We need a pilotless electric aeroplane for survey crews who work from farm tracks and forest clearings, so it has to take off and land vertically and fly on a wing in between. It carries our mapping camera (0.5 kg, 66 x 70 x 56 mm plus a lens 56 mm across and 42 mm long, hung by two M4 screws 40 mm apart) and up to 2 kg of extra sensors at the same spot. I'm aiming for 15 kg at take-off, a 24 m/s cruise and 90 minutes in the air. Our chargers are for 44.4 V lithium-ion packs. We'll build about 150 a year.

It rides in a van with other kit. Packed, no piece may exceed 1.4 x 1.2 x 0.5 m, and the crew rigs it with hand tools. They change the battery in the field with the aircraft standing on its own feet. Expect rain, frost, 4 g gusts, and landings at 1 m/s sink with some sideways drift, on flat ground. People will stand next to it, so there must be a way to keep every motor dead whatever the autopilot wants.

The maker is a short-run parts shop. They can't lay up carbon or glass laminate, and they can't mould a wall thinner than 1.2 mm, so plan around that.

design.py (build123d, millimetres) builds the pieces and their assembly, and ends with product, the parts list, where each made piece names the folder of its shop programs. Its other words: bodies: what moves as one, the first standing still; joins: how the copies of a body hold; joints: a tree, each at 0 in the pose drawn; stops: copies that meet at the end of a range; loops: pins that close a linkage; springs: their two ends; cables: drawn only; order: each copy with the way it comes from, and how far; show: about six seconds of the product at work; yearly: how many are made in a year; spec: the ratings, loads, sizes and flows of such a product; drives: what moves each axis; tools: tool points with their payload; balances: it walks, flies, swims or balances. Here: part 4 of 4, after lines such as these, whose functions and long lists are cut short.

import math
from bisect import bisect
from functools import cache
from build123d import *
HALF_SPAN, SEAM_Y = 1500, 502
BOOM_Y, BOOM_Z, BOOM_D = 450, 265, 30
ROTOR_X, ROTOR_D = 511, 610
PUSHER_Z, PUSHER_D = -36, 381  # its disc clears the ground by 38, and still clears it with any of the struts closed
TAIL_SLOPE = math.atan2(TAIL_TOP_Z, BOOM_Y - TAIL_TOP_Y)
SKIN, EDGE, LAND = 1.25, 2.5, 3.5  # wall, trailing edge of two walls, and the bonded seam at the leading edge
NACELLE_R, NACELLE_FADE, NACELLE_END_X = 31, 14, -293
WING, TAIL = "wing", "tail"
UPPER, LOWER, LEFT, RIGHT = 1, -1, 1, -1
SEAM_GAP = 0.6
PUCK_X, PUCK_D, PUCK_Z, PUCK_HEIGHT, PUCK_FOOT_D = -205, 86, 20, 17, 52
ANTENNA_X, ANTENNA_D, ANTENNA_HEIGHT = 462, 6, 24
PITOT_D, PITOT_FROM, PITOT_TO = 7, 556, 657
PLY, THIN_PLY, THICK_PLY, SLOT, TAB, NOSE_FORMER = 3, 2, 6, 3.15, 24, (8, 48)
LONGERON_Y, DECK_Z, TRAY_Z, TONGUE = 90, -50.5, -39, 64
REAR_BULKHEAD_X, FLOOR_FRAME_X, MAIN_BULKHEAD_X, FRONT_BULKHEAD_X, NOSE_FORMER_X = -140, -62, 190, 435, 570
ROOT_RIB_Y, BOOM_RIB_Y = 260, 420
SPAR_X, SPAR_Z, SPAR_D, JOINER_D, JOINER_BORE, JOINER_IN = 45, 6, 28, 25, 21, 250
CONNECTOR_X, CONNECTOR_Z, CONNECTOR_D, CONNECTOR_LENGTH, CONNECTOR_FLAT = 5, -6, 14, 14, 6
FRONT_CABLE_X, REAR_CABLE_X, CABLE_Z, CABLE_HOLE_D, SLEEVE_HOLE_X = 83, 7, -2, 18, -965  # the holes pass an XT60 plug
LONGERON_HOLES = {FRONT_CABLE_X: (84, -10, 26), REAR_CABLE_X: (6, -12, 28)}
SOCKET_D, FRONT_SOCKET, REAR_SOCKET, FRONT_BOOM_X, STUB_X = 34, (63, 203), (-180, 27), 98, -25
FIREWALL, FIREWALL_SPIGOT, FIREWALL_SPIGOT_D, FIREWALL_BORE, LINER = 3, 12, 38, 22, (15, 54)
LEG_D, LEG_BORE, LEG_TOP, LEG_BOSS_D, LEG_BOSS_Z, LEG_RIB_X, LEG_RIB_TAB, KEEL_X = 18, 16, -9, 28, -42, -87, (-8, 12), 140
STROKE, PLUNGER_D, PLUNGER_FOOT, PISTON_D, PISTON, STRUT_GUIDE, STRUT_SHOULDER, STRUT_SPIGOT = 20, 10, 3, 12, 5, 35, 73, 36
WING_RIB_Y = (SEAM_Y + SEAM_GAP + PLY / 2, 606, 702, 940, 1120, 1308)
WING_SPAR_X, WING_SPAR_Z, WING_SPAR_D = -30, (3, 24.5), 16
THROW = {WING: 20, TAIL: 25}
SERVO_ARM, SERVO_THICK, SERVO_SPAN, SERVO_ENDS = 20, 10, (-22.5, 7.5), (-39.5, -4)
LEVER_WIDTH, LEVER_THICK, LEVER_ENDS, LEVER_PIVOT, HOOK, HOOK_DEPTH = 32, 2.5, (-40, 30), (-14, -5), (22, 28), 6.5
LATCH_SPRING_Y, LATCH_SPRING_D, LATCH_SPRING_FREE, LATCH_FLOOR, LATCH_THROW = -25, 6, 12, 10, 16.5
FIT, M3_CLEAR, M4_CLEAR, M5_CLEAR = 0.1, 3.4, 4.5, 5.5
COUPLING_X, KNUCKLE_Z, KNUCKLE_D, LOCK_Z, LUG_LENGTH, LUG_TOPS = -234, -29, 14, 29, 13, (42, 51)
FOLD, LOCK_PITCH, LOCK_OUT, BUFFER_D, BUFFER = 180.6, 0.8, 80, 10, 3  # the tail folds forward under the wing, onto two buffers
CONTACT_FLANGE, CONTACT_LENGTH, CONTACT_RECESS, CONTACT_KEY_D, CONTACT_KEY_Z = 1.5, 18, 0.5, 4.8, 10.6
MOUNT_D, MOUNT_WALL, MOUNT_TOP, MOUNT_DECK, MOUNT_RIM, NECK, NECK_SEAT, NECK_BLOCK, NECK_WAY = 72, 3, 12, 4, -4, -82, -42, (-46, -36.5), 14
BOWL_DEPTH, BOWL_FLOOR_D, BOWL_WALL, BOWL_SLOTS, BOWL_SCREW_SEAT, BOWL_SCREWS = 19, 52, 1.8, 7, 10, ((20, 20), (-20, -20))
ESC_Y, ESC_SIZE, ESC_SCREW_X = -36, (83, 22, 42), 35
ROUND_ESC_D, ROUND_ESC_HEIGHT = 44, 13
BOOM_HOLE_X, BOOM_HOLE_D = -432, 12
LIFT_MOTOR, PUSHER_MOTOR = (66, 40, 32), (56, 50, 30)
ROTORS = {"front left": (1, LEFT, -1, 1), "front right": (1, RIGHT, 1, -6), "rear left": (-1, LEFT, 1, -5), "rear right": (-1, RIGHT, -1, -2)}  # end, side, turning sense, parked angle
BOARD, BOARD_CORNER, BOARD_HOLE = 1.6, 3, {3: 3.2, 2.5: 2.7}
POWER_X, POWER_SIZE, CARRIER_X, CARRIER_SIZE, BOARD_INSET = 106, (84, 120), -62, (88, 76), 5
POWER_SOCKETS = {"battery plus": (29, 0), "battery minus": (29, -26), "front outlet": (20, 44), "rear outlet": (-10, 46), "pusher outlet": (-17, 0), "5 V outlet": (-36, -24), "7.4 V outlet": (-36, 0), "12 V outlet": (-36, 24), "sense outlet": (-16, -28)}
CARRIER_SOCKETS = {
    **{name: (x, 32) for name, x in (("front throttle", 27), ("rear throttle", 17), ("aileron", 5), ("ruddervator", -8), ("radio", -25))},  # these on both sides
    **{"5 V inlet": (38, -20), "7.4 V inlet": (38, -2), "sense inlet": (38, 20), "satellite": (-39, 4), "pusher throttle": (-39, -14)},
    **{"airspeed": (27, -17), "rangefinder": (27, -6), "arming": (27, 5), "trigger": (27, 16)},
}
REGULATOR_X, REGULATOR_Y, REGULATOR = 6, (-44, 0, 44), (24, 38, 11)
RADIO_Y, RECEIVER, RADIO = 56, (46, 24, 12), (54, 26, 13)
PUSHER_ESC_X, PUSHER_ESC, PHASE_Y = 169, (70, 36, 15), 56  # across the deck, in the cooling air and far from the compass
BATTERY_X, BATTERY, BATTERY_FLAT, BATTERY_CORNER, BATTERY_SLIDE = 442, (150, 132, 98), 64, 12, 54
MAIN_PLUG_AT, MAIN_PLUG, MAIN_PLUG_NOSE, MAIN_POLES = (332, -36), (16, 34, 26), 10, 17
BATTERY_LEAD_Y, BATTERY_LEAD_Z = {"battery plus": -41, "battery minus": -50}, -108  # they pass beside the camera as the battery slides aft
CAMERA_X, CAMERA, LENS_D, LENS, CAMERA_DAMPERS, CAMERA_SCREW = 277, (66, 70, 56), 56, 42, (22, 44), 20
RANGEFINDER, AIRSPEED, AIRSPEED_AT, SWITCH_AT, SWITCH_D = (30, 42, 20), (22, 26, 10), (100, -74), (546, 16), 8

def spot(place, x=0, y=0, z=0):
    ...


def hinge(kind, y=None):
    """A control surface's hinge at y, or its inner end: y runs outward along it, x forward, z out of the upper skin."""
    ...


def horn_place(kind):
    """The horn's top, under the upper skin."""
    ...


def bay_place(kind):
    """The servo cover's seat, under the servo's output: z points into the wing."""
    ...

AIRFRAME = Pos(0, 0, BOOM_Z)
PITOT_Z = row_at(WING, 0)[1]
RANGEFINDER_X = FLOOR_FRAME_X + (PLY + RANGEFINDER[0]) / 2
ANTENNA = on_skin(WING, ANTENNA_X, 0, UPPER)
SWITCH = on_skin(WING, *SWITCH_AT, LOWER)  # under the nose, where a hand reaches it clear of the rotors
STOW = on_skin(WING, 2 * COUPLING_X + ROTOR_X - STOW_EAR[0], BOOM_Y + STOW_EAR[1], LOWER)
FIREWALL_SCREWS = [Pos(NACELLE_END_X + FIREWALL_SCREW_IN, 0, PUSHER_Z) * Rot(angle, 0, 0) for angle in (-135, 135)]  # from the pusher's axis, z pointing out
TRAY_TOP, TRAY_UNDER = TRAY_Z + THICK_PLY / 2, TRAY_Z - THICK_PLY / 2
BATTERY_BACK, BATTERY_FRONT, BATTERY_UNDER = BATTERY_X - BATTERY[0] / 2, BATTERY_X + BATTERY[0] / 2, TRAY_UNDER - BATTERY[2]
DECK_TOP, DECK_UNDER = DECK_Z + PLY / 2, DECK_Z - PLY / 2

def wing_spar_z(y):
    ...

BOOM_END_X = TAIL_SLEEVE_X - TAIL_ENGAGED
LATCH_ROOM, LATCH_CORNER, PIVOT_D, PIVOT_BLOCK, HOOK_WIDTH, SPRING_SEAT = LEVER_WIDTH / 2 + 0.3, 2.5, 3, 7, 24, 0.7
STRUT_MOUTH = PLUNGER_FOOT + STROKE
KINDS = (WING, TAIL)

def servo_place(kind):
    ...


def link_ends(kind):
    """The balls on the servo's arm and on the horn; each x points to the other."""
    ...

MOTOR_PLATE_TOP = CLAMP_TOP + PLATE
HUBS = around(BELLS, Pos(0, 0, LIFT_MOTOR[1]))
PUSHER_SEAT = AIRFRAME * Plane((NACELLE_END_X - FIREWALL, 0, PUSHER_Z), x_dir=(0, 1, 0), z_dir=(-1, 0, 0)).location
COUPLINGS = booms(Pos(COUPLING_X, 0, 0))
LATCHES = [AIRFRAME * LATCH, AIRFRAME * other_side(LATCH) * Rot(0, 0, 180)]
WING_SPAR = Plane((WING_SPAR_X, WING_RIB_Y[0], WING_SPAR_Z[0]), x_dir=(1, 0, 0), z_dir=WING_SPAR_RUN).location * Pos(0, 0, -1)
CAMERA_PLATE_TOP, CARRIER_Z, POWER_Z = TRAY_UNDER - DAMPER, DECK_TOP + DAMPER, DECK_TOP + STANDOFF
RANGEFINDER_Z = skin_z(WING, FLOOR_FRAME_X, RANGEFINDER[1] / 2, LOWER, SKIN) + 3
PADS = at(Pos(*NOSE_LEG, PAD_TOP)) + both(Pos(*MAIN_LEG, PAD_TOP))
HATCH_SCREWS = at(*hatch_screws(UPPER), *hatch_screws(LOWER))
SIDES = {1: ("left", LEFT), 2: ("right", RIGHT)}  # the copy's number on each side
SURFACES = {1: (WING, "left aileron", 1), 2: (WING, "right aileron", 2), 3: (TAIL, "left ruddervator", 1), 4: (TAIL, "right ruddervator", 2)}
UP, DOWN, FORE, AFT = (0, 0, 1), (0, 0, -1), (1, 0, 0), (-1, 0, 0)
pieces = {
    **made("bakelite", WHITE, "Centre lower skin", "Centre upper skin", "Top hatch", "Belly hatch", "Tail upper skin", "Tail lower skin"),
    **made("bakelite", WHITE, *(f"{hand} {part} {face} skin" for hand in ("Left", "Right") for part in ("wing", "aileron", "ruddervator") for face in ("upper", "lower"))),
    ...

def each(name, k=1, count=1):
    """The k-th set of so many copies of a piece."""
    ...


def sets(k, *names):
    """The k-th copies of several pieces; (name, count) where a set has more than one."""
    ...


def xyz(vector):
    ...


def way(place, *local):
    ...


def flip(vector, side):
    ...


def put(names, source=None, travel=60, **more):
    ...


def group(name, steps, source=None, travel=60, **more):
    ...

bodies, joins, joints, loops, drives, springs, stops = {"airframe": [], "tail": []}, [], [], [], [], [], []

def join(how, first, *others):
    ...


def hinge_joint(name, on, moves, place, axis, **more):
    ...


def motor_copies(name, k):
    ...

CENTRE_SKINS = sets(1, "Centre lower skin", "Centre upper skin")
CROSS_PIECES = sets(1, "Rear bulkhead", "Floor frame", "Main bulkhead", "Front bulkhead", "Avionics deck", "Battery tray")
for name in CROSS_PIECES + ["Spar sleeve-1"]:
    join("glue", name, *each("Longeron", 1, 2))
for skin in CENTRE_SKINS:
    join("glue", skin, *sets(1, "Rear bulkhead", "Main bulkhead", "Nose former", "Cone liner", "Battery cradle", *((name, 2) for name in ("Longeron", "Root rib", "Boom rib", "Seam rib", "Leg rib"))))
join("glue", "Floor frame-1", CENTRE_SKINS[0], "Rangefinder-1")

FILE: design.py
join("glue", "Keel-1", "Main bulkhead-1", "Avionics deck-1", CENTRE_SKINS[0])
join("glue", "Front pad seat-1", "Main bulkhead-1", "Strut barrel-1", CENTRE_SKINS[0])
join("glue", "Front bulkhead-1", CENTRE_SKINS[1], "Battery tray-1")
join("glue", "Battery tray-1", "Battery nut-1", "Main socket-1")
join("glue", "Battery cradle-1", *each("Battery cushion", 1, 2))
join("glue", "Battery stop-1", "Battery cushion-3")
join("press", "Main plug-1", "Main socket-1")  # its sprung contacts grip
join("glue", "Nose former-1", "Pitot-1")
join("glue", "Drip tray-1", "Drain spout-1")
HATCH_NUTS = list(zip(each("Hatch nut", 1, len(HATCH_SCREWS)), HATCH_SCREWS))
TOP_NUTS, BELLY_NUTS = HATCH_NUTS[:-4], HATCH_NUTS[-4:]
join("glue", CENTRE_SKINS[0], "Belly gasket-1", *dict(BELLY_NUTS), *each("Stow nut", 1, 2))
join("glue", CENTRE_SKINS[1], "Top gasket-1", "Puck foot-1", *dict(TOP_NUTS))
join("glue", "Puck foot-1", "Satellite antenna-1")
MODULES = sets(1, "Avionics regulator", "Servo regulator", "Camera regulator", "Receiver", "Telemetry radio")
join("glue", "Avionics deck-1", *MODULES, "Pusher controller-1", "Airspeed sensor-1", "Drain tube-1")

deck = [put("Avionics deck-1"), put(each("Spacer", 1, 4) + each("Damper", 1, 4), UP), put(each("Deck screw", 1, 8), DOWN)]
tray = [put("Battery tray-1"), put("Front bulkhead-1", UP, 80), put(sets(1, "Battery nut", "Main socket"), UP), put(each("Damper", 2, 4), DOWN), put(each("Tray screw", 1, 4), UP)]
frame = [put("Longeron-1"), *(put(name, (0, -1, 0)) for name in CROSS_PIECES[:3]), *group("deck", deck, (0, -1, 0), 200), *group("tray", tray, (0, -1, 0), 200), put("Longeron-2", (0, -1, 0))]
frame += [put("Keel-1", AFT, 20), put(sets(1, "Front pad seat", "Rangefinder"), DOWN), put("Drain tube-1", UP, 140), put("Spar sleeve-1", (0, 1, 0), 650)]
for k, (hand, side) in SIDES.items():
    out, frames = (0, side, 0), [f"Socket frame {c}-{k}" for c in "ABCD"]
    join("glue", "Spar sleeve-1", *sets(k, "Root rib", "Boom rib", "Seam rib"))
    for name, socket in zip(frames, sets(k, "Front socket", "Front socket", "Rear socket", "Rear socket")):
        join("glue", name, socket, *sets(k, "Boom rib", "Seam rib"), *CENTRE_SKINS)
    for pin, socket in zip(each("Cross pin", k, 2), sets(k, "Front socket", "Rear socket")):
        join("glue", pin, socket, *sets(k, "Boom rib", "Seam rib"))
    seat = f"Rear {hand} pad seat-1"
    join("glue", f"Leg rib-{k}", *sets(k, "Root rib", "Boom rib"))
    join("glue", seat, *sets(k, "Leg rib", "Boom rib", "Leg tube"), *CENTRE_SKINS)
    join("glue", f"Leg tube-{k}", f"Strut barrel-{k + 1}")
    join("glue", f"Seam rib-{k}", *sets(k, "Pin sleeve", "Seam socket", "Latch case"))
    join("glue", f"Latch case-{k}", CENTRE_SKINS[1])
    join("press", f"Latch pin-{k}", f"Latch case-{k}")
    frame += [put(f"Root rib-{k}", out, 260), put(f"Leg rib-{k}", out), put(f"Boom rib-{k}", out, 100), put(seat, AFT), put(frames, out)]
    frame += group(f"{hand} seam rib", [put(f"Seam rib-{k}"), put(sets(k, "Pin sleeve", "Seam socket"), (0, -side, 0), 20)], out)
    frame += [put(f"Front socket-{k}", FORE, 150), put(f"Rear socket-{k}", AFT, 220), put(each("Cross pin", k, 2), out, 90)]

order = [put(CENTRE_SKINS[0]), *(put(nut, -way(p, 0, 0, 1), 10) for nut, p in BELLY_NUTS), put("Arming switch-1", -way(SWITCH, 0, 0, 1), 30), put("Switch nut-1", way(SWITCH, 0, 0, 1), 20)]
order += [put(f"Stow nut-{k}", flip(way(STOW, 0, 0, -1), side), 15) for k, (_, side) in SIDES.items()]
order += [put(sets(1, "Nose former", "Cone liner", "Battery cradle"), UP), put(each("Battery cushion", 1, 2), AFT, 20), *group("frame", frame, UP, 250)]
roof = [put(CENTRE_SKINS[1]), *(put(nut, -way(p, 0, 0, 1), 10) for nut, p in TOP_NUTS)]
order += group("upper skin", [*roof, put("Stub antenna-1", way(ANTENNA, 0, 0, 1)), put("Antenna nut-1", -way(ANTENNA, 0, 0, 1), 20)], UP, 200)
order += [put("Pitot-1", FORE, 120), put("Puck foot-1", UP), put("Satellite antenna-1", UP)]
order += group("pusher motor", [put("Firewall-1"), put(motor_copies("Pusher motor", 1), AFT), put(each("Pusher screw", 1, 4), FORE)], AFT)
order += [put(f"Firewall screw-{k}", way(p, 0, 0, 1), 30) for k, p in enumerate(FIREWALL_SCREWS, 1)]

# The struts' preload carries the aircraft at rest; at touchdown they take 14 J, a sink of 1 m/s, within 6 g
# The nose strut's oil is set to 240 N at 1 m/s, and takes 3 J more
order += [put(each("Leg tube", 1, 2), DOWN)]
for k, name in enumerate(("nose strut", "left strut", "right strut"), 1):
    strut = sets(k, "Strut plunger", "Strut barrel")
    bodies[name] = sets(k, "Strut plunger", "Landing pad", "Pad screw")
    joints.append({"name": name, "type": "slide", "on": "airframe", "moves": name, "at": xyz(spot(PADS[k - 1], z=STRUT_MOUTH)), "axis": UP, "range": [0, STROKE], "holds_by": strut})
    stops.extend({"joint": name, "at": end, "between": strut} for end in (0, STROKE))
    order += [put(strut, DOWN)]
order += [put(each("Landing pad", 1, 3), DOWN), put(each("Pad screw", 1, 3), DOWN)]

# Booms, couplings and lift drives. With both lock screws out, the rear booms fold with the tail;
# the same screws then hold them to the stow nuts under the wing. Folded, it stands on its legs once the tail is slid off.
UNLOCKED = round(360 * LOCK_OUT / LOCK_PITCH)
hinge_joint("fold", "airframe", "tail", spot(AIRFRAME, COUPLING_X, 0, KNUCKLE_Z), (0, -1, 0), range=[0, FOLD], lifted=True, after={f"{hand} lock": UNLOCKED for hand, _ in SIDES.values()}, holds_by=["Lock screw-1", "Rear collar-1"])
stops += [{"joint": "fold", "at": 0, "between": ["Rear collar-1", "Front collar-1"]}, {"joint": "fold", "at": FOLD, "between": ["Tail screw-1", "Fold buffer-1"]}]
for k, (hand, side) in SIDES.items():
    join("glue", f"Front boom-{k}", f"Front socket-{k}")
    join("glue", f"Boom stub-{k}", *sets(k, "Rear socket", "Front collar"))
    join("glue", f"Boom plug-{k}", *sets(k, "Rear boom", "Boom socket"))
    join("glue", f"Front controller-{k}", f"Controller bowl-{k}")
    join("glue", f"Fold buffer-{k}", f"Front mount-{k}")
    for dowel, saddle in zip(each("Saddle dowel", k, 2), each("Clamp saddle", k, 2)):
        join("press", dowel, saddle)
    join("clamp", f"Front mount-{k}", f"Front boom-{k}")
    join("clamp", f"Rear boom-{k}", *sets(k, "Rear collar", ("Clamp saddle", 2), ("Clamp cap", 2)))
    head = [put(f"Front mount-{k}"), put(motor_copies("Lift motor", k), UP), put(each("Front motor screw", k, 4), DOWN)]
    head += [*group(f"{hand} bowl", [put(f"Controller bowl-{k}"), put(f"Front controller-{k}", UP)], DOWN), put(each("Bowl screw", k, 2), DOWN)]
    plate = [put(f"Motor plate-{k}"), put(f"Rear controller-{k}", DOWN), put(each("Controller screw", k, 2), UP), put(motor_copies("Lift motor", k + 2), UP), put(each("Rear motor screw", k, 4), DOWN)]
    order += [put(f"Front boom-{k}", FORE, 120), *group(f"{hand} front drive", head, FORE), put(f"Key screw-{k}", UP, 15), put(f"Mount screw-{k}", (0, -1, 0), 20), put(f"Fold buffer-{k}", DOWN, 10)]
    order += [put(f"Boom stub-{k}", AFT, 170), *group(f"{hand} front collar", [put(f"Front collar-{k}"), put(f"Fold socket-{k}", FORE)], AFT), put(f"Key screw-{k + 2}", UP, 15)]
    order += [put(f"Rear collar-{k}", AFT), put(f"Fold plug-{k}", AFT), put(f"Hinge bolt-{k}", (0, 1, 0), 30), put(f"Hinge nut-{k}", (0, -1, 0), 20), put(f"Lock screw-{k}", AFT, 30)]
    order += [put(f"Rear boom-{k}", AFT), put(f"Key screw-{k + 4}", UP, 15), put(f"Collar screw-{k}", (0, 1, 0), 20), put(f"Grommet-{k}", DOWN, 10), put(f"Boom plug-{k}", AFT), put(f"Boom socket-{k}", AFT)]
    bodies["tail"] += sets(k, "Rear collar", "Collar screw", "Rear boom", "Grommet", "Boom plug", "Boom socket", "Nut plate", "Motor plate", "Rear controller", "Tail plug", "Tail screw")
    bodies["tail"] += sets(k, ("Clamp saddle", 2), ("Clamp cap", 2), ("Clamp screw", 4), ("Controller screw", 2), ("Rear motor screw", 4)) + motor_copies("Lift motor", k + 2)[:-2]
    bodies["tail"] += [f"Key screw-{k + 4}", *sets(k, "Fold plug", ("Saddle dowel", 2))]
    bodies[f"{hand} lock"] = [f"Lock screw-{k}"]
    joints.append({"name": f"{hand} lock", "type": "screw", "on": "airframe", "moves": f"{hand} lock", "at": xyz(spot(COUPLINGS[k - 1], z=LOCK_Z)), "axis": AFT, "pitch": LOCK_PITCH, "range": [0, UNLOCKED], "comes_out": True})
    order += [put(each("Clamp saddle", k, 2), UP), put(each("Saddle dowel", k, 2), UP, 20), put(each("Clamp cap", k, 2), DOWN), put(f"Nut plate-{k}", DOWN), *group(f"{hand} rear drive", plate, UP), put(each("Clamp screw", k, 4), UP, 70)]

ROTOR_COPIES = ["Clockwise rotor-1", "Anticlockwise rotor-1", "Anticlockwise rotor-2", "Clockwise rotor-2"]
for k, (name, (end, _, sense, _)) in enumerate(ROTORS.items(), 1):
    bodies[f"{name} rotor"] = [ROTOR_COPIES[k - 1], *sets(k, "Lift motor ring", "Lift motor cap", "Rotor plate", ("Rotor screw", 4))]
    hinge_joint(f"{name} rotor", "airframe" if end > 0 else "tail", f"{name} rotor", HUBS[k - 1].position, (0, 0, sense))
    drives.append({"joint": f"{name} rotor", "by": sets(k, "Lift motor stator", "Lift motor ring"), "rated": 1.2, "peak": 2.4, "speed": 33000})
bodies["pusher"] = sets(1, "Pusher motor ring", "Pusher motor cap", "Pusher propeller", "Pusher washer", "Pusher nut")
hinge_joint("pusher", "airframe", "pusher", PUSHER_SEAT.position, FORE)
drives.append({"joint": "pusher", "by": sets(1, "Pusher motor stator", "Pusher motor ring"), "rated": 1.0, "peak": 1.8, "speed": 48000})


def control_surface(k):
    """Bodies, joints and joins of an aileron or ruddervator with its servo and rod; returns the steps that fit them."""
    kind, name, n = SURFACES[k]
    title, (hand, side) = name.capitalize(), SIDES[n]
    on, fixed, part = (f"{hand} wing", f"{hand.capitalize()} wing", "Aileron") if kind == WING else ("tail", "Tail", "Ruddervator")
    web, pushrod = sets(n, f"{part} web", f"{part} rod")
    upper, lower, tape = sets(1, f"{title} upper skin", f"{title} lower skin", f"{title} tape")
    balls, sockets, nuts, screws = (each(piece, k, 2) for piece in ("Link ball", "Link socket", "Link nut", "Link screw"))
    where = lambda place: flip((AIRFRAME * place).position, side)
    line, bay, horn = hinge(kind), bay_place(kind), horn_place(kind)
    out, up, down = flip(way(line, 0, 1, 0), side), flip(way(horn, 0, 0, 1), side), flip(way(bay, 0, 0, -1), side)
    bodies[on] += [tape, f"{title} servo frame-1", *sets(k, "Servo", "Servo cover", ("Cover screw", 4))]
    bodies[name] = [upper, lower, web, balls[1], screws[1], *sets(k, "Horn", "Horn washer", "Horn screw")]
    bodies[f"{name} arm"], bodies[f"{name} rod"] = [f"Servo arm-{k}", balls[0], screws[0]], [pushrod, *sockets, *nuts]
    hinge_joint(name, on, name, where(line), out * side, range=[-THROW[kind], THROW[kind]], flexes=tape)
    hinge_joint(f"{name} servo", on, f"{name} arm", where(servo_place(kind)), out * side)
    hinge_joint(f"{name} rod", f"{name} arm", f"{name} rod", where(link_ends(kind)[0]), out * side)
    loops.append({"between": [f"{name} rod", name], "at": xyz(where(link_ends(kind)[1])), "axis": xyz(out * side)})
    drives.append({"joint": name, "by": sets(k, "Servo", "Servo arm"), "rated": 1.0, "peak": 1.8, "speed": 400})  # the horn is longer than the arm: a mean 1.8 to 1 on the ailerons, 1.7 to 1 on the tail
    join("glue", f"Servo-{k}", f"Servo cover-{k}")
    join("glue", upper, lower, web, tape)
    join("glue", lower, web, f"Horn-{k}")
    join("glue", f"{fixed} upper skin-1", tape)
    join("glue", f"{fixed} lower skin-1", f"{title} servo frame-1")
    surface = [put(upper), put(web, -up), put(f"Horn-{k}", -up), put(f"Horn washer-{k}", up), put(f"Horn screw-{k}", up), put(lower, -up)]
    along = flip(way(link_ends(kind)[0], 1, 0, 0), side)
    link = [put(pushrod), put(nuts[0], -along, 20), put(nuts[1], along, 20), put([sockets[0], balls[0]], -along, 20), put([sockets[1], balls[1]], along, 20)]
    steps = [*group(name, surface, flip(way(line, -1, 0, 0.1), side), 80), put(sets(k, "Servo", "Servo arm"), down), put(f"Servo cover-{k}", down), put(each("Cover screw", k, 4), down, 20)]
    return steps + [*group(f"{name} link", link, out, 10), put(screws, out, 12)]


# The tail is bonded from its upper skin, and slides over both booms
TAIL_SKINS = sets(1, "Tail upper skin", "Tail lower skin")
TAIL_FRAME = sets(1, "Tail spar", ("Tail rib", 4), ("Tail web", 2), "Left tail sleeve", "Right tail sleeve")
bodies["tail"] += TAIL_SKINS + TAIL_FRAME
for skin in TAIL_SKINS:
    join("glue", skin, *TAIL_FRAME)
join("glue", *TAIL_SKINS)
tail, floor = [put(TAIL_SKINS[0]), put("Tail spar-1", DOWN, 300), put(each("Tail rib", 1, 4), DOWN)], [put(TAIL_SKINS[1])]
for k, (hand, side) in SIDES.items():
    tail += [put(f"{hand.capitalize()} ruddervator tape-1", flip(way(hinge(TAIL), 0, 0, -1), side), 20), put(f"Tail web-{k}", flip(way(hinge(TAIL), 0, 0, -1), side), 30)]
    floor.append(put(f"{hand.capitalize()} ruddervator servo frame-1", flip(way(bay_place(TAIL), 0, 0, 1), side), 30))
tail += group("tail floor", floor, DOWN, 300)
for k, (hand, side) in SIDES.items():
    sleeve = f"{hand.capitalize()} tail sleeve-1"
    join("glue", sleeve, f"Tail plug-{k}")
    tail += group(f"{hand} sleeve", [put(sleeve), put(f"Tail plug-{k}", FORE, 110)], (0, side * math.cos(TAIL_SLOPE), -math.sin(TAIL_SLOPE))) + control_surface(k + 2)
order += [*group("tail", tail, AFT, 120), put(each("Tail screw", 1, 2), DOWN, 20)]

# Equipment goes in through the hatches
camera = [put("Camera-1"), put("Camera plate-1", UP), put(each("Camera screw", 1, 2), UP)]
order += group("camera", camera, DOWN, 160) + [put(each("Plate screw", 1, 4), DOWN, 150)]
order += [put("Pusher controller-1", path=[[0, 0, 14], [-60, 0, 0], [0, 0, 100]]), put("Airspeed sensor-1", path=[[0, 25, 0], [0, 0, 110]])]
order += [put(MODULES, UP, 110), put("Power board-1", UP, 110), put(each("Board screw", 1, 4), UP, 110)]
order += group("autopilot", [put("Carrier board-1"), put("Autopilot-1", UP), put(each("Autopilot screw", 1, 4), DOWN)], UP, 110) + [put(each("Board screw", 2, 4), UP, 110)]
# The battery is changed by hand with the aircraft on its legs: it slides in under the nose, up through the belly and forward into its cradle
order += [put("Battery-1", path=[[-BATTERY_SLIDE, 0, 0], [0, 0, 1 - BOOM_Z - BATTERY_UNDER], [320, 0, 0]])]
order += group("battery stop", [put("Battery stop-1"), put("Battery cushion-3", UP, 20)], DOWN, 140) + [put("Battery screw-1", DOWN, 130), put("Main plug-1", DOWN, 130)]
order += [put("Top gasket-1", UP), put("Belly gasket-1", DOWN)]
order += group("top hatch", [put("Top hatch-1"), put("Grille-1", UP), put("Drip tray-1", DOWN), put("Drain spout-1", DOWN, 20), put(each("Grille screw", 1, 4), UP, 20)], UP) + [put("Belly hatch-1", DOWN)]
order += [put(screw, way(p, 0, 0, 1), 15) for screw, p in zip(each("Hatch screw", 1, len(TOP_NUTS)) + each("Belly screw", 1, len(BELLY_NUTS)), HATCH_SCREWS)]

# The outer wings slide on; each latch is bonded with its wing home, so that its hook has no play
for k, (hand, side) in SIDES.items():
    name, title, latch, inward = f"{hand} wing", hand.capitalize(), LATCHES[k - 1], (0, -side, 0)
    skins, ribs = sets(1, f"{title} wing upper skin", f"{title} wing lower skin"), [f"Wing rib {c}-{k}" for c in "ABCDEF"]
    bodies[name] = [*skins, *ribs, *sets(k, "Wing web", "Wing joiner", "Wing pin", "Wing spar", "Wing plug", "Latch catch")]
    bodies[f"{hand} latch"] = [f"Latch lever-{k}"]
    hinge_joint(f"{hand} latch", "airframe", f"{hand} latch", spot(latch, 0, *LEVER_PIVOT), way(latch, 1, 0, 0), range=[0, LATCH_THROW])
    joints.append({"name": name, "type": "slide", "on": "airframe", "moves": name, "at": xyz(spot(AIRFRAME, SPAR_X, side * SEAM_Y, SPAR_Z)), "axis": [0, side, 0], "range": [0, JOINER_IN + 10], "comes_out": True, "after": {f"{hand} latch": LATCH_THROW}, "holds_by": sets(k, "Latch lever", "Latch catch")})
    springs.append({"copy": f"Latch spring-{k}", "from": ["airframe", xyz(spot(latch, 0, LATCH_SPRING_Y, -LATCH_FLOOR - SPRING_SEAT))], "to": [f"{hand} latch", xyz(spot(latch, 0, LATCH_SPRING_Y, SPRING_SEAT - LEVER_THICK))]})
    stops.extend({"joint": f"{hand} latch", "at": angle, "between": sets(k, "Latch lever", "Latch case")} for angle in (0, LATCH_THROW))
    stops.append({"joint": name, "at": 0, "between": [ribs[0], "Spar sleeve-1"]})
    for skin in skins:
        join("glue", skin, *ribs, f"Wing web-{k}")
    join("glue", *skins)
    join("glue", f"Latch catch-{k}", skins[0])
    for tube_name, count in (("Wing joiner", 3), ("Wing pin", 2), ("Wing spar", 5), ("Wing plug", 1), ("Latch catch", 1)):
        join("glue", f"{tube_name}-{k}", *ribs[:count])
    wing = [put(skins[0]), put(f"{title} aileron tape-1", DOWN, 20), put(ribs, DOWN), put(f"Wing web-{k}", flip(way(hinge(WING), 0, 0, -1), side)), put(f"Wing spar-{k}", flip(way(WING_SPAR, 0, 0, -1), side), 640)]
    wing += [put(sets(k, "Wing joiner", "Wing pin"), inward, 220), put(f"Wing plug-{k}", (0, side, 0), 20), put(f"Latch catch-{k}", way(latch, 0, 0, 1))]
    wing += group(f"{name} floor", [put(skins[1]), put(f"{title} aileron servo frame-1", flip(way(bay_place(WING), 0, 0, 1), side), 30)], DOWN, 90) + control_surface(k)
    order += group(name, wing, (0, side, 0), JOINER_IN + 10)
    steps = [put(f"Latch case-{k}"), put(f"Latch spring-{k}", way(latch, 0, 0, 1)), put(f"Latch lever-{k}", way(latch, 0, 0, 1)), put(f"Latch pin-{k}", way(latch, 1, 0, 0))]
    order += group(f"{hand} latch", steps, way(latch, 0, 0, 1))
join("glue", *CENTRE_SKINS)

# The propellers go on last
order += [put(ROTOR_COPIES, UP), put(each("Rotor plate", 1, 4), UP), put(each("Rotor screw", 1, 16), UP, 30), *(put(name, AFT, 40) for name in bodies["pusher"][2:])]

# Supply rails and what hangs on them
# 44.4 V: 55 A hovering, 90 A in transition, 205 A with all five motors at their peak. The battery gives 240 A, through a 300 A anti-spark plug
#   and a 6 AWG pair to M6 terminals on the power board; that plug, behind the belly hatch's thumb screws, cuts everything.
#   Five 60 A controllers, each on a 12 AWG pair from an XT60 outlet, drive the five motors by three phase leads, 14 AWG or, to the pusher, 12 AWG;
#   they sense the windings and brake electrically. The pusher's also reads its motor's Hall sensor, by a lead of its own, and parks the blades level.
#   The rear controllers' and the ruddervators' leads end on the contacts on each side of the fold. The controllers' bullet plugs pass grommet and neck singly.
# 5 V, 5 A: avionics regulator to the carrier board, fused at 3 A: autopilot, receiver, radio, satellite antenna, airspeed sensor and rangefinder take 1.8 A, each on its own lead.
# 7.4 V, 8 A: servo regulator to a 10 A plug on the carrier board: four servos of 1.2 A, with their potentiometers inside, each behind a 2 A fuse.
# 12 V, 3 A: camera regulator to the camera, whose trigger lead comes from the carrier board.
# All five throttles pass a gate on the carrier board that opens only with the arming button latched and the receiver's switched output on: the button released, or its lead broken, stops the motors
#   whatever the autopilot does. The switched output has its own wire in the receiver's lead, past the autopilot, and keeps its state when the signal is lost. The shunts' amplifier reports by the sense lead.
MAIN_WIRE, POWER_WIRE, PHASE_WIRE, LEAD, THIN_WIRE, SERVO_WIRE, BEND = 8.5, 4.5, 3.5, 2.2, 1.6, 1.1, 3.3  # diameters; bend radius in diameters
cables = []


def carrier_of(point):
    """The body that a point of a cable lies in."""
    if abs(point.Y) > SEAM_Y:
        return "left wing" if point.Y > 0 else "right wing"
    return "tail" if point.X < COUPLING_X and abs(point.Y) > LONGERON_Y else "airframe"


def cable(d, corners, colour="black", side=LEFT, shift=(0, 0, 0)):
    """A cable over these corners, each rounded."""
    points = [flip(Vector(corner) + Vector(shift), side) + Vector(0, 0, BOOM_Z) for corner in corners]
    runs = [b - a for a, b in zip(points, points[1:])]
    through = [(points[0], runs[0])]
    for k, (corner, before, after) in enumerate(zip(points[1:], runs, runs[1:])):
        room = min(before.length * (0.95 if k == 0 else 0.48), after.length * (0.95 if k == len(runs) - 2 else 0.48))
        back = min(max(BEND * d * math.tan(math.radians(before.get_angle(after)) / 2), 6), room)
        through += [(corner - before.normalized() * back, before), (corner + after.normalized() * back, after)]
    through.append((points[-1], runs[-1]))
    cables.append({"d": d, "finish": f"{colour} rubber", "through": [[carrier_of(point), xyz(point), xyz(run.normalized())] for point, run in through]})


def alongside(corners, shift):
    """The corners of a wire that starts so far beside these, and stays beside them."""
    points = [Vector(corner) for corner in corners]
    runs = [(b - a).normalized() for a, b in zip(points, points[1:])]
    wire = [points[0] + Vector(shift)]
    for corner, before, after in zip(points[1:], runs, runs[1:] + runs[-1:]):
        wire.append(wire[-1] + before * ((corner - wire[-1]).dot(before + after) / before.dot(before + after)))
    return wire


def pair(d, corners, side=LEFT, apart=(1, 0, 0)):
    for colour, sign in (("red", 1), ("black", -1)):
        cable(d, alongside(corners, Vector(apart) * sign * (d + FIT) / 2), colour, side)


def phases(d, corners, side=LEFT, apart=(0, 1, 0)):
    for k in (-1, 0, 1):
        cable(d, alongside(corners, Vector(apart) * k * (d + FIT)), "black", side)


def servo_lead(corners, side):
    for k, colour in enumerate(("brown", "red", "orange"), -1):
        cable(SERVO_WIRE, corners, colour, side, Vector(0.7, 0.3, 0.7) * k * SERVO_WIRE)


def socket_at(name, z, side=LEFT):
    """Out of a socket of either board, up to z; on the right, as its mirror image on the left."""
    x0, top, (x, y) = (POWER_X, POWER_Z, POWER_SOCKETS[name]) if name in POWER_SOCKETS else (CARRIER_X, CARRIER_Z, CARRIER_SOCKETS[name])
    return [(x0 + x, y, top + BOARD), (x0 + x, y, z)]


def through_wing(x, z=CABLE_Z):
    """By the holes in the longeron and the ribs."""
    hole_x, hole_z, _ = LONGERON_HOLES[x]
    return [(hole_x, LONGERON_Y - 20, hole_z + z - CABLE_Z), (hole_x, LONGERON_Y + 30, hole_z + z - CABLE_Z), (x, ROOT_RIB_Y - 40, z)]


def to_servo(kind, *corners):
    return [spot(bay_place(kind), *corner) for corner in (*corners, (-7.5, SERVO_ENDS[0], 7.5))]


def lowered(corners, dx, dz):
    return [(x + dx, y, z + dz) for x, y, z in corners]

LEAD_Z, REAR_ESC_FACE, UNDER_PIN, OVER_PIN = -17, ESC_SIZE[0] / 2 - ROTOR_X, -5, 4.5
FOLD_ENDS = (COUPLING_X + CONTACT_LENGTH, COUPLING_X - CONTACT_LENGTH)
FRONT_ESC_TOP = MOUNT_RIM - BOWL_DEPTH + BOWL_WALL + ROUND_ESC_HEIGHT


def into_boom(x, z, end, y=BOOM_Y):
    """Through the wing and a socket's cross hole, then along the boom."""
    return [*through_wing(x, z), (x, y, z), (end, y, z)]


OUT_OF_BOOM = [(FOLD_ENDS[1], BOOM_Y, -3), (BOOM_HOLE_X, BOOM_Y, 3), (BOOM_HOLE_X, BOOM_Y, -32), (BOOM_HOLE_X, BOOM_Y + ESC_Y, -32), (BOOM_HOLE_X, BOOM_Y + ESC_Y, -1), (REAR_ESC_FACE, BOOM_Y + ESC_Y, -1)]
for side in (LEFT, RIGHT):
    pair(POWER_WIRE, [*socket_at("front outlet", -8), (LONGERON_HOLES[FRONT_CABLE_X][0], 58, -8), *into_boom(FRONT_CABLE_X, UNDER_PIN, FRONT_SOCKET[1])[1:], (ROTOR_X - 80, BOOM_Y, -1), (ROTOR_X - 22, BOOM_Y, -1), (ROTOR_X - 6, BOOM_Y, FRONT_ESC_TOP)], side, (0.3, 0.95, 0))
    pair(POWER_WIRE, [*socket_at("rear outlet", LEAD_Z), (LONGERON_HOLES[REAR_CABLE_X][0], 46, LEAD_Z), *into_boom(REAR_CABLE_X, UNDER_PIN, FOLD_ENDS[0])[1:]], side, (0, 1, 0))
    pair(POWER_WIRE, OUT_OF_BOOM, side, (0, 1, 0))
    cable(LEAD, [*socket_at("front throttle", -24), (64, 52, -24), (68, 58, -3), *into_boom(FRONT_CABLE_X, OVER_PIN, FRONT_SOCKET[1]), (ROTOR_X - 14, BOOM_Y, 2.4), (ROTOR_X + 2, BOOM_Y, FRONT_ESC_TOP)], "white", side)
    cable(LEAD, [*socket_at("rear throttle", -12), (0, 50, -10), *into_boom(REAR_CABLE_X, OVER_PIN, FOLD_ENDS[0], BOOM_Y + 4)], "black", side)
    cable(LEAD, alongside(OUT_OF_BOOM, (0, 0, 3.2)), "black", side)
    phases(PHASE_WIRE, [(ROTOR_X + ROUND_ESC_D / 2, BOOM_Y, -10), (ROTOR_X + 29, BOOM_Y, -8), (ROTOR_X + 54, BOOM_Y, -8), (ROTOR_X + 54, BOOM_Y, MOUNT_TOP + 4), (ROTOR_X + LIFT_MOTOR[0] / 2, BOOM_Y, MOUNT_TOP + 4)], side)
    phases(PHASE_WIRE, [(REAR_ESC_FACE, BOOM_Y + ESC_Y, 16), (-430, BOOM_Y + ESC_Y, 16), (-424, BOOM_Y - 8, 46), (-452, BOOM_Y, MOTOR_PLATE_TOP + 6), (LIFT_MOTOR[0] / 2 - ROTOR_X, BOOM_Y, MOTOR_PLATE_TOP + 4)], side, (0, 0, 1))
    servo_lead([*socket_at("aileron", LEAD_Z + 3), (-4, 52, LEAD_Z + 3), *lowered(through_wing(REAR_CABLE_X, 0), -3, 0), (REAR_CABLE_X + 3, BOOM_RIB_Y, 0), (REAR_CABLE_X + 3, BOOM_Y + 12, 0), (CONNECTOR_X, SEAM_Y - 28, CONNECTOR_Z), (CONNECTOR_X, SEAM_Y - CONNECTOR_LENGTH, CONNECTOR_Z)], side)
    seam = SEAM_Y + SEAM_GAP
    ribs = [(CONNECTOR_X, y, wing_spar_z(y)) for y in (WING_RIB_Y[1] - 20, WING_RIB_Y[2] + 20)]
    servo_lead([(CONNECTOR_X, seam + CONNECTOR_LENGTH, CONNECTOR_Z), (CONNECTOR_X, seam + 40, CONNECTOR_Z), *ribs, (WING_SPAR_X + 10, 762, -2), (WING_SPAR_X - 14, 780, -1), *to_servo(WING, (-7.5, -66, 7.5))], side)
    servo_lead([*socket_at("ruddervator", LEAD_Z + 9), (-6, 56, LEAD_Z + 9), *lowered(into_boom(REAR_CABLE_X, OVER_PIN, FOLD_ENDS[0] + 3), -3, 0)], side)
    servo_lead([(FOLD_ENDS[1], BOOM_Y, 7), (BOOM_HOLE_X, BOOM_Y, 10), (BOOM_HOLE_X - 60, BOOM_Y, 4), (BOOM_END_X + 90, BOOM_Y, 0), (BOOM_END_X + CONNECTOR_LENGTH, BOOM_Y, 0)], side)
    slope = (SLEEVE_HOLE_X, BOOM_Y - 60 * math.cos(TAIL_SLOPE), 60 * math.sin(TAIL_SLOPE))
    servo_lead([(BOOM_END_X - CONNECTOR_LENGTH, BOOM_Y, 0), (SLEEVE_HOLE_X, BOOM_Y, 0), slope, *to_servo(TAIL, (-42, 12, 10), (-42, -62, 8), (-7.5, -62, 7.5))], side)
    cable(LEAD, [*socket_at("radio", -20), (CARRIER_X + CARRIER_SOCKETS["radio"][0], RADIO_Y, -20), (CARRIER_X - 12, RADIO_Y, DECK_TOP + (RECEIVER if side == LEFT else RADIO)[2])], side=side)

MAIN_Z, MAIN_BACK = TRAY_TOP + 10, MAIN_PLUG_AT[0] - MAIN_PLUG[0] / 2
for name, colour, y in (("battery plus", "red", MAIN_PLUG_AT[1] + MAIN_POLES / 2), ("battery minus", "black", MAIN_PLUG_AT[1] - MAIN_POLES / 2)):
    terminal = socket_at(name, MAIN_Z)[0]
    cable(MAIN_WIRE, [*((x, BATTERY_LEAD_Y[name], BATTERY_LEAD_Z) for x in (BATTERY_BACK, MAIN_PLUG_AT[0])), (MAIN_PLUG_AT[0], y, TRAY_UNDER - MAIN_PLUG[2])], colour)
    cable(MAIN_WIRE, [(MAIN_BACK, y, MAIN_Z), (CAMERA_X, y, MAIN_Z), (MAIN_BULKHEAD_X + 20, terminal[1], MAIN_Z), (PUSHER_ESC_X, terminal[1], MAIN_Z), (terminal[0] + 8, terminal[1], POWER_Z + 9)], colour)
PUSHER_ESC_Z, PUSHER_FOOT_X = DECK_TOP + PUSHER_ESC[2] / 3, NACELLE_END_X - FIREWALL - 4
pair(POWER_WIRE, [*socket_at("pusher outlet", 0), (PUSHER_ESC_X, 0, 0), (PUSHER_ESC_X, -PHASE_Y, 0), (PUSHER_ESC_X, -PHASE_Y, PUSHER_ESC_Z), (PUSHER_ESC_X, -PUSHER_ESC[0] / 2, PUSHER_ESC_Z)], apart=(0, 1, 0))
# The pusher's phase leads lie together along the belly, 120 under the compass
TO_PUSHER = [(PUSHER_ESC_X, PUSHER_ESC[0] / 2, PUSHER_ESC_Z), (PUSHER_ESC_X, PHASE_Y, PUSHER_ESC_Z), (PUSHER_ESC_X, PHASE_Y, -90), (PUSHER_ESC_X, 18, -90), (KEEL_X - 30, 18, -90), (SPAR_X + 20, 0, -90), (PUSHER_FOOT_X, 0, -90), (PUSHER_FOOT_X, 0, PUSHER_Z - PUSHER_MOTOR[0] / 2 + 0.4)]
phases(POWER_WIRE, TO_PUSHER, apart=(1, 0, 0))
cable(THIN_WIRE, alongside(TO_PUSHER, (8, 0, 0)))  # the Hall sensor
REGULATOR_Z, REGULATOR_ENDS = DECK_TOP + REGULATOR[2] / 2, (REGULATOR_X + REGULATOR[0] / 2, REGULATOR_X - REGULATOR[0] / 2)
for name, y in zip(("5 V outlet", "7.4 V outlet", "12 V outlet"), REGULATOR_Y):
    pair(THIN_WIRE, [*socket_at(name, -22), (48, y, -22), (34, y, REGULATOR_Z), (REGULATOR_ENDS[0], y, REGULATOR_Z)], apart=(0, 1, 0))
for name, y in (("5 V inlet", REGULATOR_Y[0] + 12), ("7.4 V inlet", REGULATOR_Y[1])):
    pair(LEAD, [*socket_at(name, -14), (REGULATOR_X, y, -14), (REGULATOR_X, y, DECK_TOP + REGULATOR[2])], apart=(0, 1, 0))
CAMERA_BACK, UNDER_DECK_X, UNDER_TRAY_X = CAMERA_X - CAMERA[0] / 2, 44, 210
pair(THIN_WIRE, [(REGULATOR_X, 54, DECK_TOP + REGULATOR[2]), (REGULATOR_X, 54, -27), (UNDER_DECK_X, 65, -27), (MAIN_BULKHEAD_X, 62, -26), (UNDER_TRAY_X, 26, -26), (UNDER_TRAY_X, 26, -96), (CAMERA_BACK, 26, -96)])
cable(LEAD, [*socket_at("trigger", -24), (UNDER_DECK_X, 65, -22), (MAIN_BULKHEAD_X - 8, 62, -22), (UNDER_TRAY_X, 18, -22), (UNDER_TRAY_X, 18, -84), (CAMERA_BACK, 18, -84)])
cable(LEAD, [*socket_at("sense inlet", -20), (10, -16, -20), *socket_at("sense outlet", -18)[::-1]])
cable(LEAD, [*socket_at("rangefinder", -24), (UNDER_DECK_X, -14, -26), (UNDER_DECK_X, -14, RANGEFINDER_Z + 10), (RANGEFINDER_X + RANGEFINDER[0] / 2, -14, RANGEFINDER_Z + 10)])
OVER_BATTERY = TRAY_UNDER + 2.6
cable(LEAD, [*socket_at("arming", -24), (UNDER_DECK_X, 10, -18), (MAIN_BULKHEAD_X, 14, -18), (FRONT_BULKHEAD_X, 14, -30), (BATTERY_FRONT - 30, 8, OVER_BATTERY), (BATTERY_FRONT + 8, 6, OVER_BATTERY), (BATTERY_FRONT + 21, 6, -70), spot(SWITCH, 0, 0, -26), spot(SWITCH, 0, 0, -SKIN - 12)])
cable(LEAD, [*socket_at("satellite", -6), (PUCK_X, 0, -9), (PUCK_X, 0, PUCK_Z)])
FORWARD, SENSOR = [(20, -64, -27), (MAIN_BULKHEAD_X + 20, -64, -27), (BATTERY_BACK, -62, -27)], Vector(*AIRSPEED_AT, DECK_TOP + AIRSPEED[2] / 2)
cable(LEAD, [*socket_at("airspeed", -22), (20, -72, -22), SENSOR - (40, 0, 0), SENSOR - (AIRSPEED[0] / 2, 0, 0)])
cable(THIN_WIRE, [(CARRIER_X + RADIO[0] / 2, -RADIO_Y, DECK_TOP + 8), (-18, -RADIO_Y - 8, DECK_TOP + 8), *FORWARD, (FRONT_BULKHEAD_X - 16, 0, -32), spot(ANTENNA, 0, 0, -15.5), spot(ANTENNA, 0, 0, -9)])  # coaxial
HOSE = [(KEEL_X, SENSOR.Y, SENSOR.Z), (PUSHER_ESC_X, -66, -20), *lowered(FORWARD[1:], 0, 7), (FRONT_BULKHEAD_X - 10, -14, -30), (ANTENNA_X - 10, -14, -30), (BATTERY_FRONT - 30, -6, OVER_BATTERY), (BATTERY_FRONT + 9, -4, OVER_BATTERY)]
cable(4, [SENSOR + (AIRSPEED[0] / 2, 0, 0), *HOSE, (PITOT_FROM - 18, 0, PITOT_Z), (PITOT_FROM, 0, PITOT_Z)], "grey")  # the pitot's twin hose

LIFT = [f"{name} rotor" for name in ROTORS]
AILERONS, RUDDERVATORS = ([name for kind, name, _ in SURFACES.values() if kind == k] for k in KINDS)


def steer(roll, left, right):
    return {AILERONS[0]: roll * THROW[WING], AILERONS[1]: -roll * THROW[WING], RUDDERVATORS[0]: left * THROW[TAIL], RUDDERVATORS[1]: right * THROW[TAIL]}


product = {
    "name": "VTOL fixed-wing hybrid drone",
    "yearly": 150,
    "balances": True,
    "pieces": pieces,
    "bodies": bodies,
    "joins": joins,
    "joints": joints,
    "loops": loops,
    "stops": stops,
    "springs": springs,
    "drives": drives,
    "tools": [{"on": "Camera plate-1", "at": xyz(spot(AIRFRAME, CAMERA_X, 0, CAMERA_PLATE_TOP - PLY)), "payload_kg": 2}],
    "cables": cables,
    "order": order,
    "show": [
        {"move": {name: 1080 for name in LIFT}, "seconds": 1.5, "steady": True},  # hover
        {"move": {**{name: 2160 for name in LIFT}, "pusher": 900, **steer(0, 1, 1)}, "seconds": 1.5, "steady": True},  # transition
        {"move": {"pusher": 1800, **steer(1, -1, 1)}, "seconds": 1, "steady": True},  # cruise, with the rotors stopped
        {"move": {"pusher": 2700, **steer(-1, 1, -1)}, "seconds": 1, "steady": True},
        {"move": {"pusher": 3600, **steer(0, 0, 0)}, "seconds": 1, "steady": True},
    ],
    "spec": {"grams": 15000, "volts": 44.4},
}
